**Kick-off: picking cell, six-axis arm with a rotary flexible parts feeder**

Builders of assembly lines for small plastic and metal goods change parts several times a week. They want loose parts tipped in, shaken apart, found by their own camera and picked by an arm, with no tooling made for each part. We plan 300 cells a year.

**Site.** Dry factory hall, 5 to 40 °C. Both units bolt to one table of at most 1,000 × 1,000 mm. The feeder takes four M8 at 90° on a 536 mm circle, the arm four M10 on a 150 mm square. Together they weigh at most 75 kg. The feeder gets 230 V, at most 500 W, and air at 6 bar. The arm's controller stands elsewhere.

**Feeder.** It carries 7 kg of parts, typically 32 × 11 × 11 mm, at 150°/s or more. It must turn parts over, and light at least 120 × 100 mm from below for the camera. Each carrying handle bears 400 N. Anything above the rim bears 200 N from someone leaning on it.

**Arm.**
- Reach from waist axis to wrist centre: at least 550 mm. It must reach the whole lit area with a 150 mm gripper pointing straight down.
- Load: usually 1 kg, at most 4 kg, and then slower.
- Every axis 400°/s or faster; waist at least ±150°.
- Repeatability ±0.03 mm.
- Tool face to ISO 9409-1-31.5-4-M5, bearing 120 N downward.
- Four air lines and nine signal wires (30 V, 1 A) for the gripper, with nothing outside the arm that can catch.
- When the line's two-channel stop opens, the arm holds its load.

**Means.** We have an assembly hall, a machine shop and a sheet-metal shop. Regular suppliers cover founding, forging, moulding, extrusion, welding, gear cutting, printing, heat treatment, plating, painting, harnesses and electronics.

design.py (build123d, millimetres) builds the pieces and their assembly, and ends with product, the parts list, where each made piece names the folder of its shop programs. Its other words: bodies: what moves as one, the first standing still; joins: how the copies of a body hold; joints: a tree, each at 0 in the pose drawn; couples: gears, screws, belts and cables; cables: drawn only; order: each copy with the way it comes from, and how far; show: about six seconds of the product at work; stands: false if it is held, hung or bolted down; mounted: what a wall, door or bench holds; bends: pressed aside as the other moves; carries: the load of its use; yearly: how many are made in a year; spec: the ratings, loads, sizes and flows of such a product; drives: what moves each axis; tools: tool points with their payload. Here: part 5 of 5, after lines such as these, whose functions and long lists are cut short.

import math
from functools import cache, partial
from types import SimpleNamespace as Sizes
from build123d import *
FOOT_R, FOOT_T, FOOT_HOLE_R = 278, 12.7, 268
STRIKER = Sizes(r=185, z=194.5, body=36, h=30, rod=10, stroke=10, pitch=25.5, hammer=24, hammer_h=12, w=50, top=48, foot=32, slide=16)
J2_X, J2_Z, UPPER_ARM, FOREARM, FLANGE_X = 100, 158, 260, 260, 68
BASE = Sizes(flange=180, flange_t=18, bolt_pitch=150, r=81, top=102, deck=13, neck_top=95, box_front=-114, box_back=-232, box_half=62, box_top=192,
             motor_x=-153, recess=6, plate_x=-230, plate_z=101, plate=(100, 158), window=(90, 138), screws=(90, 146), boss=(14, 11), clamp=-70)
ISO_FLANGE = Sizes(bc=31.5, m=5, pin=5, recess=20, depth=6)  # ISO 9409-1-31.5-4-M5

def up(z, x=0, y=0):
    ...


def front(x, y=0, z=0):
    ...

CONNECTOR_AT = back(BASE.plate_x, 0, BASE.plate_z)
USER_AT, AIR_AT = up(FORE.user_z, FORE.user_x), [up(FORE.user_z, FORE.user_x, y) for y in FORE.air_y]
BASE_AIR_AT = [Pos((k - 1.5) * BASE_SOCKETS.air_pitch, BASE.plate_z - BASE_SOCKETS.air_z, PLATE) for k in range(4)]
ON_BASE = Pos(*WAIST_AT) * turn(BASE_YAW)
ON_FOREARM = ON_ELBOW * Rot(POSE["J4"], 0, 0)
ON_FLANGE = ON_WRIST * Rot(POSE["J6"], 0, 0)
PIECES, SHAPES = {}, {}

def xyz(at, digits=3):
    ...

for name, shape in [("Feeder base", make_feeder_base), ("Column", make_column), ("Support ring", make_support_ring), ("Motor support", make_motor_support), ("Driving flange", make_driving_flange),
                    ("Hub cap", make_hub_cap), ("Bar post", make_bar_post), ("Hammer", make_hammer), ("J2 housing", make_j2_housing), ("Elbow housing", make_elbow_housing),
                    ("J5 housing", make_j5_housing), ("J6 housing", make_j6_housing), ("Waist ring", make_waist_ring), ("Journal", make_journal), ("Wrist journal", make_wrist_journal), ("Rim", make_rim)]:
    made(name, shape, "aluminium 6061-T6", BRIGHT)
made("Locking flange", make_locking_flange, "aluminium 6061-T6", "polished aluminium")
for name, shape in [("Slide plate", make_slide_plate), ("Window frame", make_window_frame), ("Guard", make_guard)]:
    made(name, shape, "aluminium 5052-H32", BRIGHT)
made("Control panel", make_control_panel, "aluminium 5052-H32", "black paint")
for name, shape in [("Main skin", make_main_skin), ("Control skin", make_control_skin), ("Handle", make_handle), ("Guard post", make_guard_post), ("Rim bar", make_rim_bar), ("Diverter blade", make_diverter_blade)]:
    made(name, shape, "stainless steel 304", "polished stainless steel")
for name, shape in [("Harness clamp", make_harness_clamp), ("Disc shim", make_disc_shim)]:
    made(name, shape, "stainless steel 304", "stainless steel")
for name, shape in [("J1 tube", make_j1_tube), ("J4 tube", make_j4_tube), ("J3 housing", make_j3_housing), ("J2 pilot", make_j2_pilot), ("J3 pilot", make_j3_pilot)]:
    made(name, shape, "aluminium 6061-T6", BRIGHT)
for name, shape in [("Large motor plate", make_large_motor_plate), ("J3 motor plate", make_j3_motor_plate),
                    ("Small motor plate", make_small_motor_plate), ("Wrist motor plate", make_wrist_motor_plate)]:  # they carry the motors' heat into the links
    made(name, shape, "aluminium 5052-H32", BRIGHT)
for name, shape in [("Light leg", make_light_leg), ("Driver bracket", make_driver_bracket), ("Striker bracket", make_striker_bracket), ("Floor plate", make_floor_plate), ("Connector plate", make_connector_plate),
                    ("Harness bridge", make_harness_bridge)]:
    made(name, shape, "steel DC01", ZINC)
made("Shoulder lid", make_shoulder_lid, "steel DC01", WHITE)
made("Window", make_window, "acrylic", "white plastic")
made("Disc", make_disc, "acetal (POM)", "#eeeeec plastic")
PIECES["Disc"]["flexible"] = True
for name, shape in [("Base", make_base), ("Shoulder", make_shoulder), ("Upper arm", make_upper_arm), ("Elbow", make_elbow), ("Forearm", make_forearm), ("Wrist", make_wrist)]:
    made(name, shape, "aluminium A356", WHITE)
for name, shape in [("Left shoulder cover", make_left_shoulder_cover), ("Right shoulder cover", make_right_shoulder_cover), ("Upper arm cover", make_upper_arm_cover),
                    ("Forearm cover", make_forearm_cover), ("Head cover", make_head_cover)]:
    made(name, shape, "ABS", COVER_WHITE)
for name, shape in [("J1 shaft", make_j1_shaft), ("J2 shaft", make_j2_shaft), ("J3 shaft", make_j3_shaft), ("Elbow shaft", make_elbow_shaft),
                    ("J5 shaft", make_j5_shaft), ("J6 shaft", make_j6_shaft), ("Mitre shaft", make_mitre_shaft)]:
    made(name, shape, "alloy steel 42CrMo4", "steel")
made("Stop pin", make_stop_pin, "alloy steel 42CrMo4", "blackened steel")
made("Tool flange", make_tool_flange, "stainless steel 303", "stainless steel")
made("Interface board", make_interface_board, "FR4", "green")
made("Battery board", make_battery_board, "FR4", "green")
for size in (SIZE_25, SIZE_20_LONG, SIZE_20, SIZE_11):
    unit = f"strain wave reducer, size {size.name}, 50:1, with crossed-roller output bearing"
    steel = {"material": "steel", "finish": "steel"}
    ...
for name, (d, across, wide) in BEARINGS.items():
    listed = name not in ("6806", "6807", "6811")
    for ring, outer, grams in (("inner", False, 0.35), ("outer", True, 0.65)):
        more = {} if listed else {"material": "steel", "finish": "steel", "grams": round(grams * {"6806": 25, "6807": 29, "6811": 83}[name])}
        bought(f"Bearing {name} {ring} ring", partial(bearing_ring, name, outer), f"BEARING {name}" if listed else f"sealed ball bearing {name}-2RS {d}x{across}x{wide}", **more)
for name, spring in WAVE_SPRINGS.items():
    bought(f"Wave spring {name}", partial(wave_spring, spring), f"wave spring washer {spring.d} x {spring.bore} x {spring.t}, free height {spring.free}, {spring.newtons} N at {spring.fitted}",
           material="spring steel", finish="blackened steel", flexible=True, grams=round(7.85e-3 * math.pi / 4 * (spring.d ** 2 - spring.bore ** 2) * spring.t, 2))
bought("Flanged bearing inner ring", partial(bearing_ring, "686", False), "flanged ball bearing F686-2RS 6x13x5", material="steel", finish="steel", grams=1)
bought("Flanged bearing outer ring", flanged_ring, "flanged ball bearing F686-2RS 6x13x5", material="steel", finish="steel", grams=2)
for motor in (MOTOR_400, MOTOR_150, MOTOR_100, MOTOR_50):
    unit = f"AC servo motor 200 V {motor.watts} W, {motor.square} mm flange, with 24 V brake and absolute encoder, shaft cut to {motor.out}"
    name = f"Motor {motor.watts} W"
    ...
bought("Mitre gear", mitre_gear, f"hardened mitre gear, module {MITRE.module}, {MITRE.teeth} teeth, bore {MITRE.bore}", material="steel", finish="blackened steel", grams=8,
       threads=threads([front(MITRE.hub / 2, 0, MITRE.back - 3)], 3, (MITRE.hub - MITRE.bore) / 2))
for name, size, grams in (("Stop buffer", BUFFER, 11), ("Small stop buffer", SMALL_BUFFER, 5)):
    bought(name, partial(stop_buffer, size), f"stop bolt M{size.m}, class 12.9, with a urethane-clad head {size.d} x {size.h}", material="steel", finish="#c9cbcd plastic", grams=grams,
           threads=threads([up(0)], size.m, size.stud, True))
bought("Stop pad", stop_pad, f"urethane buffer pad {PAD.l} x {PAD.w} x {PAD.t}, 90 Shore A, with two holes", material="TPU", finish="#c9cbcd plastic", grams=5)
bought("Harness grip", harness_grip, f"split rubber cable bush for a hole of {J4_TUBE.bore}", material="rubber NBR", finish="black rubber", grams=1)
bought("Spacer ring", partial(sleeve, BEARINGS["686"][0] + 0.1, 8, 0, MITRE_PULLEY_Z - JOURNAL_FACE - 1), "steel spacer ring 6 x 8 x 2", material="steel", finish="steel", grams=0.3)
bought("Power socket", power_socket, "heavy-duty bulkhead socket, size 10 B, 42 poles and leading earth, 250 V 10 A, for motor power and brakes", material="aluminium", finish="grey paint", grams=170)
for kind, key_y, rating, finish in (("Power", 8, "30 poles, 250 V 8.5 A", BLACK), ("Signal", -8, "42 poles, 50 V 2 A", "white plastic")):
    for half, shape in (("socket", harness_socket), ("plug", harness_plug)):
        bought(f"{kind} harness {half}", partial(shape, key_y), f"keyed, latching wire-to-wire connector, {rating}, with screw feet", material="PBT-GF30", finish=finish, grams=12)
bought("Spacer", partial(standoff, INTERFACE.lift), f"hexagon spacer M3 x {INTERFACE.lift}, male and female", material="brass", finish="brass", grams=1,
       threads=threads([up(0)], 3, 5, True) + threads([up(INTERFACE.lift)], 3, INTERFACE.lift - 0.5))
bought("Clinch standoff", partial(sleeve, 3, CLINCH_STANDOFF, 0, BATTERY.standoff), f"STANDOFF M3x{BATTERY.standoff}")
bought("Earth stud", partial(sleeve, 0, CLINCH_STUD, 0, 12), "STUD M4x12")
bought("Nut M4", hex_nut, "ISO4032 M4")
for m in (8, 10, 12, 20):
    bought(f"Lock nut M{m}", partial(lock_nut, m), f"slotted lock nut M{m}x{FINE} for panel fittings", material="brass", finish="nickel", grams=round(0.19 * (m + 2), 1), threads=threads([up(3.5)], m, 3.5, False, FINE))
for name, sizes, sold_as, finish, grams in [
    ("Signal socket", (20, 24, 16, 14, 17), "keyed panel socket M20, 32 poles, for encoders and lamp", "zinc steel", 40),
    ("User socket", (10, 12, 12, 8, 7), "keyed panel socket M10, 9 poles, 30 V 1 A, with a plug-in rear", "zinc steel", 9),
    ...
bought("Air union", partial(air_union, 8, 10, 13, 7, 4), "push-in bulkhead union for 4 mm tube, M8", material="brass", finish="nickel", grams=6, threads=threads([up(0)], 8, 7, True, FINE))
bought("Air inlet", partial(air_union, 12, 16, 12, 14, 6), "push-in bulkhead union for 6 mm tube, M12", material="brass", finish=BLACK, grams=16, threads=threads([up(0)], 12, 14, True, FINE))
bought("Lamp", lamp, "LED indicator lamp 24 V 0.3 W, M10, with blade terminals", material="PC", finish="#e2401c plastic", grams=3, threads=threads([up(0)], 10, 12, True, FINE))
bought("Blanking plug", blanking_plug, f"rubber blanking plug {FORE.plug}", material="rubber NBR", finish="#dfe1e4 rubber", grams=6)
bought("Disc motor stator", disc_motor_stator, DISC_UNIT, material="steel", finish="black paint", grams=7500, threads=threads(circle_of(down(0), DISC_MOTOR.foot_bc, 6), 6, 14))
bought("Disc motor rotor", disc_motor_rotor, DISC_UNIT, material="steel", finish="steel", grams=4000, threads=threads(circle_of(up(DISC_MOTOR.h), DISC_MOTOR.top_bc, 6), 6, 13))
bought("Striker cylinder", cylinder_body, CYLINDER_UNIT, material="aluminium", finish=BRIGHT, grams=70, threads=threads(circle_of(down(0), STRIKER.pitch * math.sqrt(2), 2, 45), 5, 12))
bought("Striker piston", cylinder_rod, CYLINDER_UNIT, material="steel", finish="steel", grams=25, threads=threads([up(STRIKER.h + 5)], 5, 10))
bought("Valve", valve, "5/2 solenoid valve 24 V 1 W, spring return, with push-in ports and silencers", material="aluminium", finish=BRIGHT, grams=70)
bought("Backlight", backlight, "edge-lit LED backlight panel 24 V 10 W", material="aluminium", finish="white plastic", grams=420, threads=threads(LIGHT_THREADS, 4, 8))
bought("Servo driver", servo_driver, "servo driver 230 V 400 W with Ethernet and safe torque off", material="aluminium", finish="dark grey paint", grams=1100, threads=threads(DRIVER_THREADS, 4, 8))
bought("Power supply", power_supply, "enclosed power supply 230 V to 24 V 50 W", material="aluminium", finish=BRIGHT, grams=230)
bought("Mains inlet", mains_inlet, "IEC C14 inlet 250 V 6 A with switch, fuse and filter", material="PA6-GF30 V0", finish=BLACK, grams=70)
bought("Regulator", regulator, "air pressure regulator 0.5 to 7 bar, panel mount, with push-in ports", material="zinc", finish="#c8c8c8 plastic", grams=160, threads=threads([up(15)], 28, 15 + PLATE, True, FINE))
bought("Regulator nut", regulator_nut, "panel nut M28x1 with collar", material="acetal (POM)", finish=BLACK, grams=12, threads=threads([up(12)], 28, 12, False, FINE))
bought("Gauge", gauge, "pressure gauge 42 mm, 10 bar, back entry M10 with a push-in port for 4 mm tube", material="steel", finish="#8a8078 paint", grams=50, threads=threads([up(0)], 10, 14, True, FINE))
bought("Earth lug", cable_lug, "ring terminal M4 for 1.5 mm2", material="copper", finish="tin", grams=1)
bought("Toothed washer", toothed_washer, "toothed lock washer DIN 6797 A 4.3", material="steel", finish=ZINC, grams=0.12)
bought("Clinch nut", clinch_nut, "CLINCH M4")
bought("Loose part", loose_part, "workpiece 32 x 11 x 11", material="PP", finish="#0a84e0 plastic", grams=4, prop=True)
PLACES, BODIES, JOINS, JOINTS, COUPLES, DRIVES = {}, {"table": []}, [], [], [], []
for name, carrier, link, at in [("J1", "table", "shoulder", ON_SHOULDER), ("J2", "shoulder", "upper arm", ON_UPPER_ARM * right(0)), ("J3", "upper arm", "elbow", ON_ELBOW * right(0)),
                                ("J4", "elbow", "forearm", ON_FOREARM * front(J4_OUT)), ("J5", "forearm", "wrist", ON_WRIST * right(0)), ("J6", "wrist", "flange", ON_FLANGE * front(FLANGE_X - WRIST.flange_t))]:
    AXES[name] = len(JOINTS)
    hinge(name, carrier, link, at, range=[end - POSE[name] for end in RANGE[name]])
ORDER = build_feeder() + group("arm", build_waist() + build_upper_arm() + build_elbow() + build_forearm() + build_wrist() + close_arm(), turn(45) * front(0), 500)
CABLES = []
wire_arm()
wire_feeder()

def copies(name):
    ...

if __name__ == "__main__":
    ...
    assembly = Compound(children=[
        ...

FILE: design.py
        *copies("Motor 150 W rotor"),  # Motor 150 W rotor
        *copies("Motor 150 W brake"),  # Motor 150 W brake
        *copies("Motor 150 W encoder"),  # Motor 150 W encoder
        *copies("Motor 100 W stator"),  # Motor 100 W stator
        *copies("Motor 100 W rotor"),  # Motor 100 W rotor
        *copies("Motor 100 W brake"),  # Motor 100 W brake
        *copies("Motor 100 W encoder"),  # Motor 100 W encoder
        *copies("Motor 50 W stator"),  # Motor 50 W stator
        *copies("Motor 50 W rotor"),  # Motor 50 W rotor
        *copies("Motor 50 W brake"),  # Motor 50 W brake
        *copies("Motor 50 W encoder"),  # Motor 50 W encoder
        *copies("Mitre gear"),  # Mitre gear
        *copies("Stop buffer"),  # Stop buffer
        *copies("Small stop buffer"),  # Small stop buffer
        *copies("Stop pad"),  # Stop pad
        *copies("Harness grip"),  # Harness grip
        *copies("Spacer ring"),  # Spacer ring
        *copies("Power socket"),  # Power socket
        *copies("Power harness socket"),  # Power harness socket
        *copies("Power harness plug"),  # Power harness plug
        *copies("Signal harness socket"),  # Signal harness socket
        *copies("Signal harness plug"),  # Signal harness plug
        *copies("Spacer"),  # Spacer
        *copies("Clinch standoff"),  # Clinch standoff
        *copies("Earth stud"),  # Earth stud
        *copies("Nut M4"),  # Nut M4
        *copies("Lock nut M8"),  # Lock nut M8
        *copies("Lock nut M10"),  # Lock nut M10
        *copies("Lock nut M12"),  # Lock nut M12
        *copies("Lock nut M20"),  # Lock nut M20
        *copies("Signal socket"),  # Signal socket
        *copies("User socket"),  # User socket
        *copies("Ethernet socket"),  # Ethernet socket
        *copies("Stop and signal socket"),  # Stop and signal socket
        *copies("Air union"),  # Air union
        *copies("Air inlet"),  # Air inlet
        *copies("Lamp"),  # Lamp
        *copies("Blanking plug"),  # Blanking plug
        *copies("Disc motor stator"),  # Disc motor stator
        *copies("Disc motor rotor"),  # Disc motor rotor
        *copies("Striker cylinder"),  # Striker cylinder
        *copies("Striker piston"),  # Striker piston
        *copies("Valve"),  # Valve
        *copies("Backlight"),  # Backlight
        *copies("Servo driver"),  # Servo driver
        *copies("Power supply"),  # Power supply
        *copies("Mains inlet"),  # Mains inlet
        *copies("Regulator"),  # Regulator
        *copies("Regulator nut"),  # Regulator nut
        *copies("Gauge"),  # Gauge
        *copies("Earth lug"),  # Earth lug
        *copies("Toothed washer"),  # Toothed washer
        *copies("Clinch nut"),  # Clinch nut
        *copies("Loose part"),  # Loose part
        *copies("Cap screw M6x20"),  # Cap screw M6x20
        *copies("Cap screw M6x16"),  # Cap screw M6x16
        *copies("Cap screw M5x12"),  # Cap screw M5x12
        *copies("Cap screw M3x22"),  # Cap screw M3x22
        *copies("Button screw M4x8"),  # Button screw M4x8
        *copies("Button screw M4x10"),  # Button screw M4x10
        *copies("Button screw M3x6"),  # Button screw M3x6
        *copies("Cap screw M4x20"),  # Cap screw M4x20
        *copies("Dowel 3x8"),  # Dowel 3x8
        *copies("Cap screw M6x25"),  # Cap screw M6x25
        *copies("Dowel 5x20"),  # Dowel 5x20
        *copies("Countersunk screw M4x10"),  # Countersunk screw M4x10
        *copies("Countersunk screw M4x12"),  # Countersunk screw M4x12
        *copies("Cap screw M4x14"),  # Cap screw M4x14
        *copies("Cap screw M5x16"),  # Cap screw M5x16
        *copies("Button screw M4x12"),  # Button screw M4x12
        *copies("Button screw M4x6"),  # Button screw M4x6
        *copies("Cap screw M5x65"),  # Cap screw M5x65
        *copies("Cap screw M5x100"),  # Cap screw M5x100
        *copies("Dowel 4x10"),  # Dowel 4x10
        *copies("Cap screw M4x18"),  # Cap screw M4x18
        *copies("Pulley 48 teeth bore 33 width 14"),  # Pulley 48 teeth bore 33 width 14
        *copies("Set screw M4x5"),  # Set screw M4x5
        *copies("Pulley 30 teeth bore 14 width 14"),  # Pulley 30 teeth bore 14 width 14
        *copies("J1 belt"),  # J1 belt
        *copies("Button screw M5x14"),  # Button screw M5x14
        *copies("Set screw M6x10"),  # Set screw M6x10
        *copies("Cap screw M5x14"),  # Cap screw M5x14
        *copies("Button screw M3x8"),  # Button screw M3x8
        *copies("Button screw M3x12"),  # Button screw M3x12
        *copies("Cap screw M4x12"),  # Cap screw M4x12
        *copies("J2 belt"),  # J2 belt
        *copies("Cap screw M6x10"),  # Cap screw M6x10
        *copies("Cap screw M3x12"),  # Cap screw M3x12
        *copies("Pulley 45 teeth bore 28 width 9"),  # Pulley 45 teeth bore 28 width 9
        *copies("Cap screw M4x16"),  # Cap screw M4x16
        *copies("Cap screw M3x14"),  # Cap screw M3x14
        *copies("Pulley 30 teeth bore 8 width 9"),  # Pulley 30 teeth bore 8 width 9
        *copies("J3 belt"),  # J3 belt
        *copies("Button screw M3x10"),  # Button screw M3x10
        *copies("Cap screw M3x16"),  # Cap screw M3x16
        *copies("Pulley 45 teeth bore 28 width 10"),  # Pulley 45 teeth bore 28 width 10
        *copies("Pulley 33 teeth bore 8 width 10"),  # Pulley 33 teeth bore 8 width 10
        *copies("J4 belt"),  # J4 belt
        *copies("Cap screw M3x8"),  # Cap screw M3x8
        *copies("Dowel 2.5x6"),  # Dowel 2.5x6
        *copies("Dowel 5x8"),  # Dowel 5x8
        *copies("Diamond pin 4x10"),  # Diamond pin 4x10
        *copies("Diamond pin 3x8"),  # Diamond pin 3x8
        *copies("Diamond pin 2.5x6"),  # Diamond pin 2.5x6
        *copies("Button screw M2.5x10"),  # Button screw M2.5x10
        *copies("Pulley 26 teeth bore 5 width 8"),  # Pulley 26 teeth bore 5 width 8
        *copies("Set screw M3x4"),  # Set screw M3x4
        *copies("Button screw M2.5x8"),  # Button screw M2.5x8
        *copies("Button screw M2.5x14"),  # Button screw M2.5x14
        *copies("Cap screw M2.5x10"),  # Cap screw M2.5x10
        *copies("Cap screw M3x28"),  # Cap screw M3x28
        *copies("Pulley 20 teeth bore 8 width 8"),  # Pulley 20 teeth bore 8 width 8
        *copies("J5 belt"),  # J5 belt
        *copies("Pulley 26 teeth bore 8 width 8"),  # Pulley 26 teeth bore 8 width 8
        *copies("J6 belt"),  # J6 belt
    ])

product = {
    "name": "Six-axis arm with a rotary flexible parts feeder",
    "yearly": 300,
    "pieces": PIECES,
    "bodies": BODIES,
    "joins": JOINS,
    # The ranges are the arm's own. In this cell the controller's zones keep it off the drum, the table and its own shoulder.
    # The forearm's root passes between the cheeks only while it is level: with J4 more than 3 degrees from 0 or 180, the controller keeps J3 between -24 and 202.
    # The stops of J1 to J3 take a drive's peak torque and the run-on after the controller has braked at the range's end. At full speed J1's halts the arm by bending its pin.
    # Zero: J1, J2, J3 and J5 by their pins; J4 by a level on the forearm's machined pad, J6 by a pin in the tool flange.
    "joints": JOINTS,
    "couples": COUPLES,
    "bends": [["Disc-1", "Hammer-1"]],
    # rated is the lower of what the motor gives and the gear's limit for average torque. The load's weight may put 4.4 N m on J4 and J5, and the controller slows a heavy load.
    "drives": DRIVES,
    "tools": [{"on": "Tool flange-1", "at": xyz(ON_FLANGE * front(FLANGE_X)), "payload_kg": 4}],
    # Arm. Its controller stands in a cabinet of its own, and its leads end at the three sockets of the base.
    #   Motors: 200 V from six amplifiers, by the power socket (10 A a pole); 8.4 A peak for J1 and J2 (0.5 mm2), 3.6 A for J3, 2.5 A for J4 and 2 A for J5 and J6 (0.25 mm2).
    #   Of the socket's 42 poles the phases and their earths take 24 and the brakes 12, and an empty row of 6 lies between them.
    #   J1's leads go straight to its motor; all others pass the power and the signal connector on the floor plate, which are keyed differently.
    #   Brakes: 24 V, 0.3 A each, from the controller's brake output; two cores in each motor's power lead.
    #   Encoders: 5 V, 0.1 A each, and a serial pair, by the signal socket; the battery board's 3.6 V cell keeps their counts for a year without power, at 0.3 mA.
    #   Lamp: 24 V, 12 mA, by the signal socket. User lead: nine cores, 30 V, 1 A. Four air tubes of 4 mm, 6 bar.
    #   Earth: from the power socket's leading contact to a stud of its own in the connector plate, and by a core of each power lead to that motor and its link.
    # Feeder. 230 V, 3 A, by the inlet with its switch, fuse and filter, and on by three-core leads to the driver and the power supply.
    #   Earth: to a screw of its own in the base plate, and from a second one to a bare column; columns and support ring carry it to panel and skins.
    #   Disc motor: 200 V, 6 A peak, and its encoder, from the servo driver, which takes its orders by the Ethernet socket.
    #   24 V, 2.1 A, from the power supply to the interface board, which switches the backlight (0.42 A) and the striker's valve (0.05 A).
    #   Air: 6 bar from the inlet to the regulator and its gauge, on to the valve, and from there to both ends of the cylinder.
    # Stop circuit: the cell's stop button opens two channels. In the controller they cut the amplifiers and set the brakes;
    #   in the feeder they pass from the signal socket over the board to the driver's safe torque off, and channel A feeds the valve.
    "cables": CABLES,
    "order": ORDER,
    "show": [{"move": {"striker": STRIKER.stroke}, "seconds": 0.15},
             {"move": {"striker": 0}, "seconds": 0.15},
             {"move": {"disc": 30, "J1": 17, "J2": -52, "J3": 23, "J5": -36}, "seconds": 1.2},
             {"move": {"J2": -59, "J3": 18, "J5": -24, "J6": 90}, "seconds": 0.7},
             {"move": {"J2": -38, "J3": 18, "J5": -45}, "seconds": 0.6},
             {"move": {"disc": 60, "J1": 125, "J2": -50, "J3": 20, "J4": 60, "J5": -45, "J6": -120}, "seconds": 1.6},
             {"move": {"J1": 0, "J2": 0, "J3": 0, "J4": 0, "J5": 0, "J6": 0}, "seconds": 1.6}],
    "carries": [{"on": ["Disc-1"], "newtons": 70}],
    "stands": False,
    "mounted": ["Feeder base-1", "Base-1"],
    "spec": {
        "grams": 67000,
        "volts": 230,
        "watts": 500,  # the feeder's; the arm is fed by its controller
        "loads": [{"on": "Handle-1", "newtons": 400, "way": [0, 0, 1]}, {"on": "Guard-1", "newtons": 200, "way": [0, 0, -1]}, {"on": "Rim bar-2", "newtons": 200, "way": [0, 0, -1]},
                  {"on": "Tool flange-1", "newtons": 120, "way": [0, 0, -1]}],
        "flows": [{"of": "air", "bar": 6, "in": xyz(ON_BASE * CONNECTOR_AT * inlet * up(10)), "out": xyz(ON_FOREARM * outlet * up(10)), "bore": 2.5} for inlet, outlet in zip(BASE_AIR_AT, AIR_AT)],
        "mates": [["Tool flange-1", f"PCD {ISO_FLANGE.bc}"], ["Base-1", f"holes {BASE.bolt_pitch}"], ["Feeder base-1", f"PCD {2 * FOOT_HOLE_R}"]],
    },
}
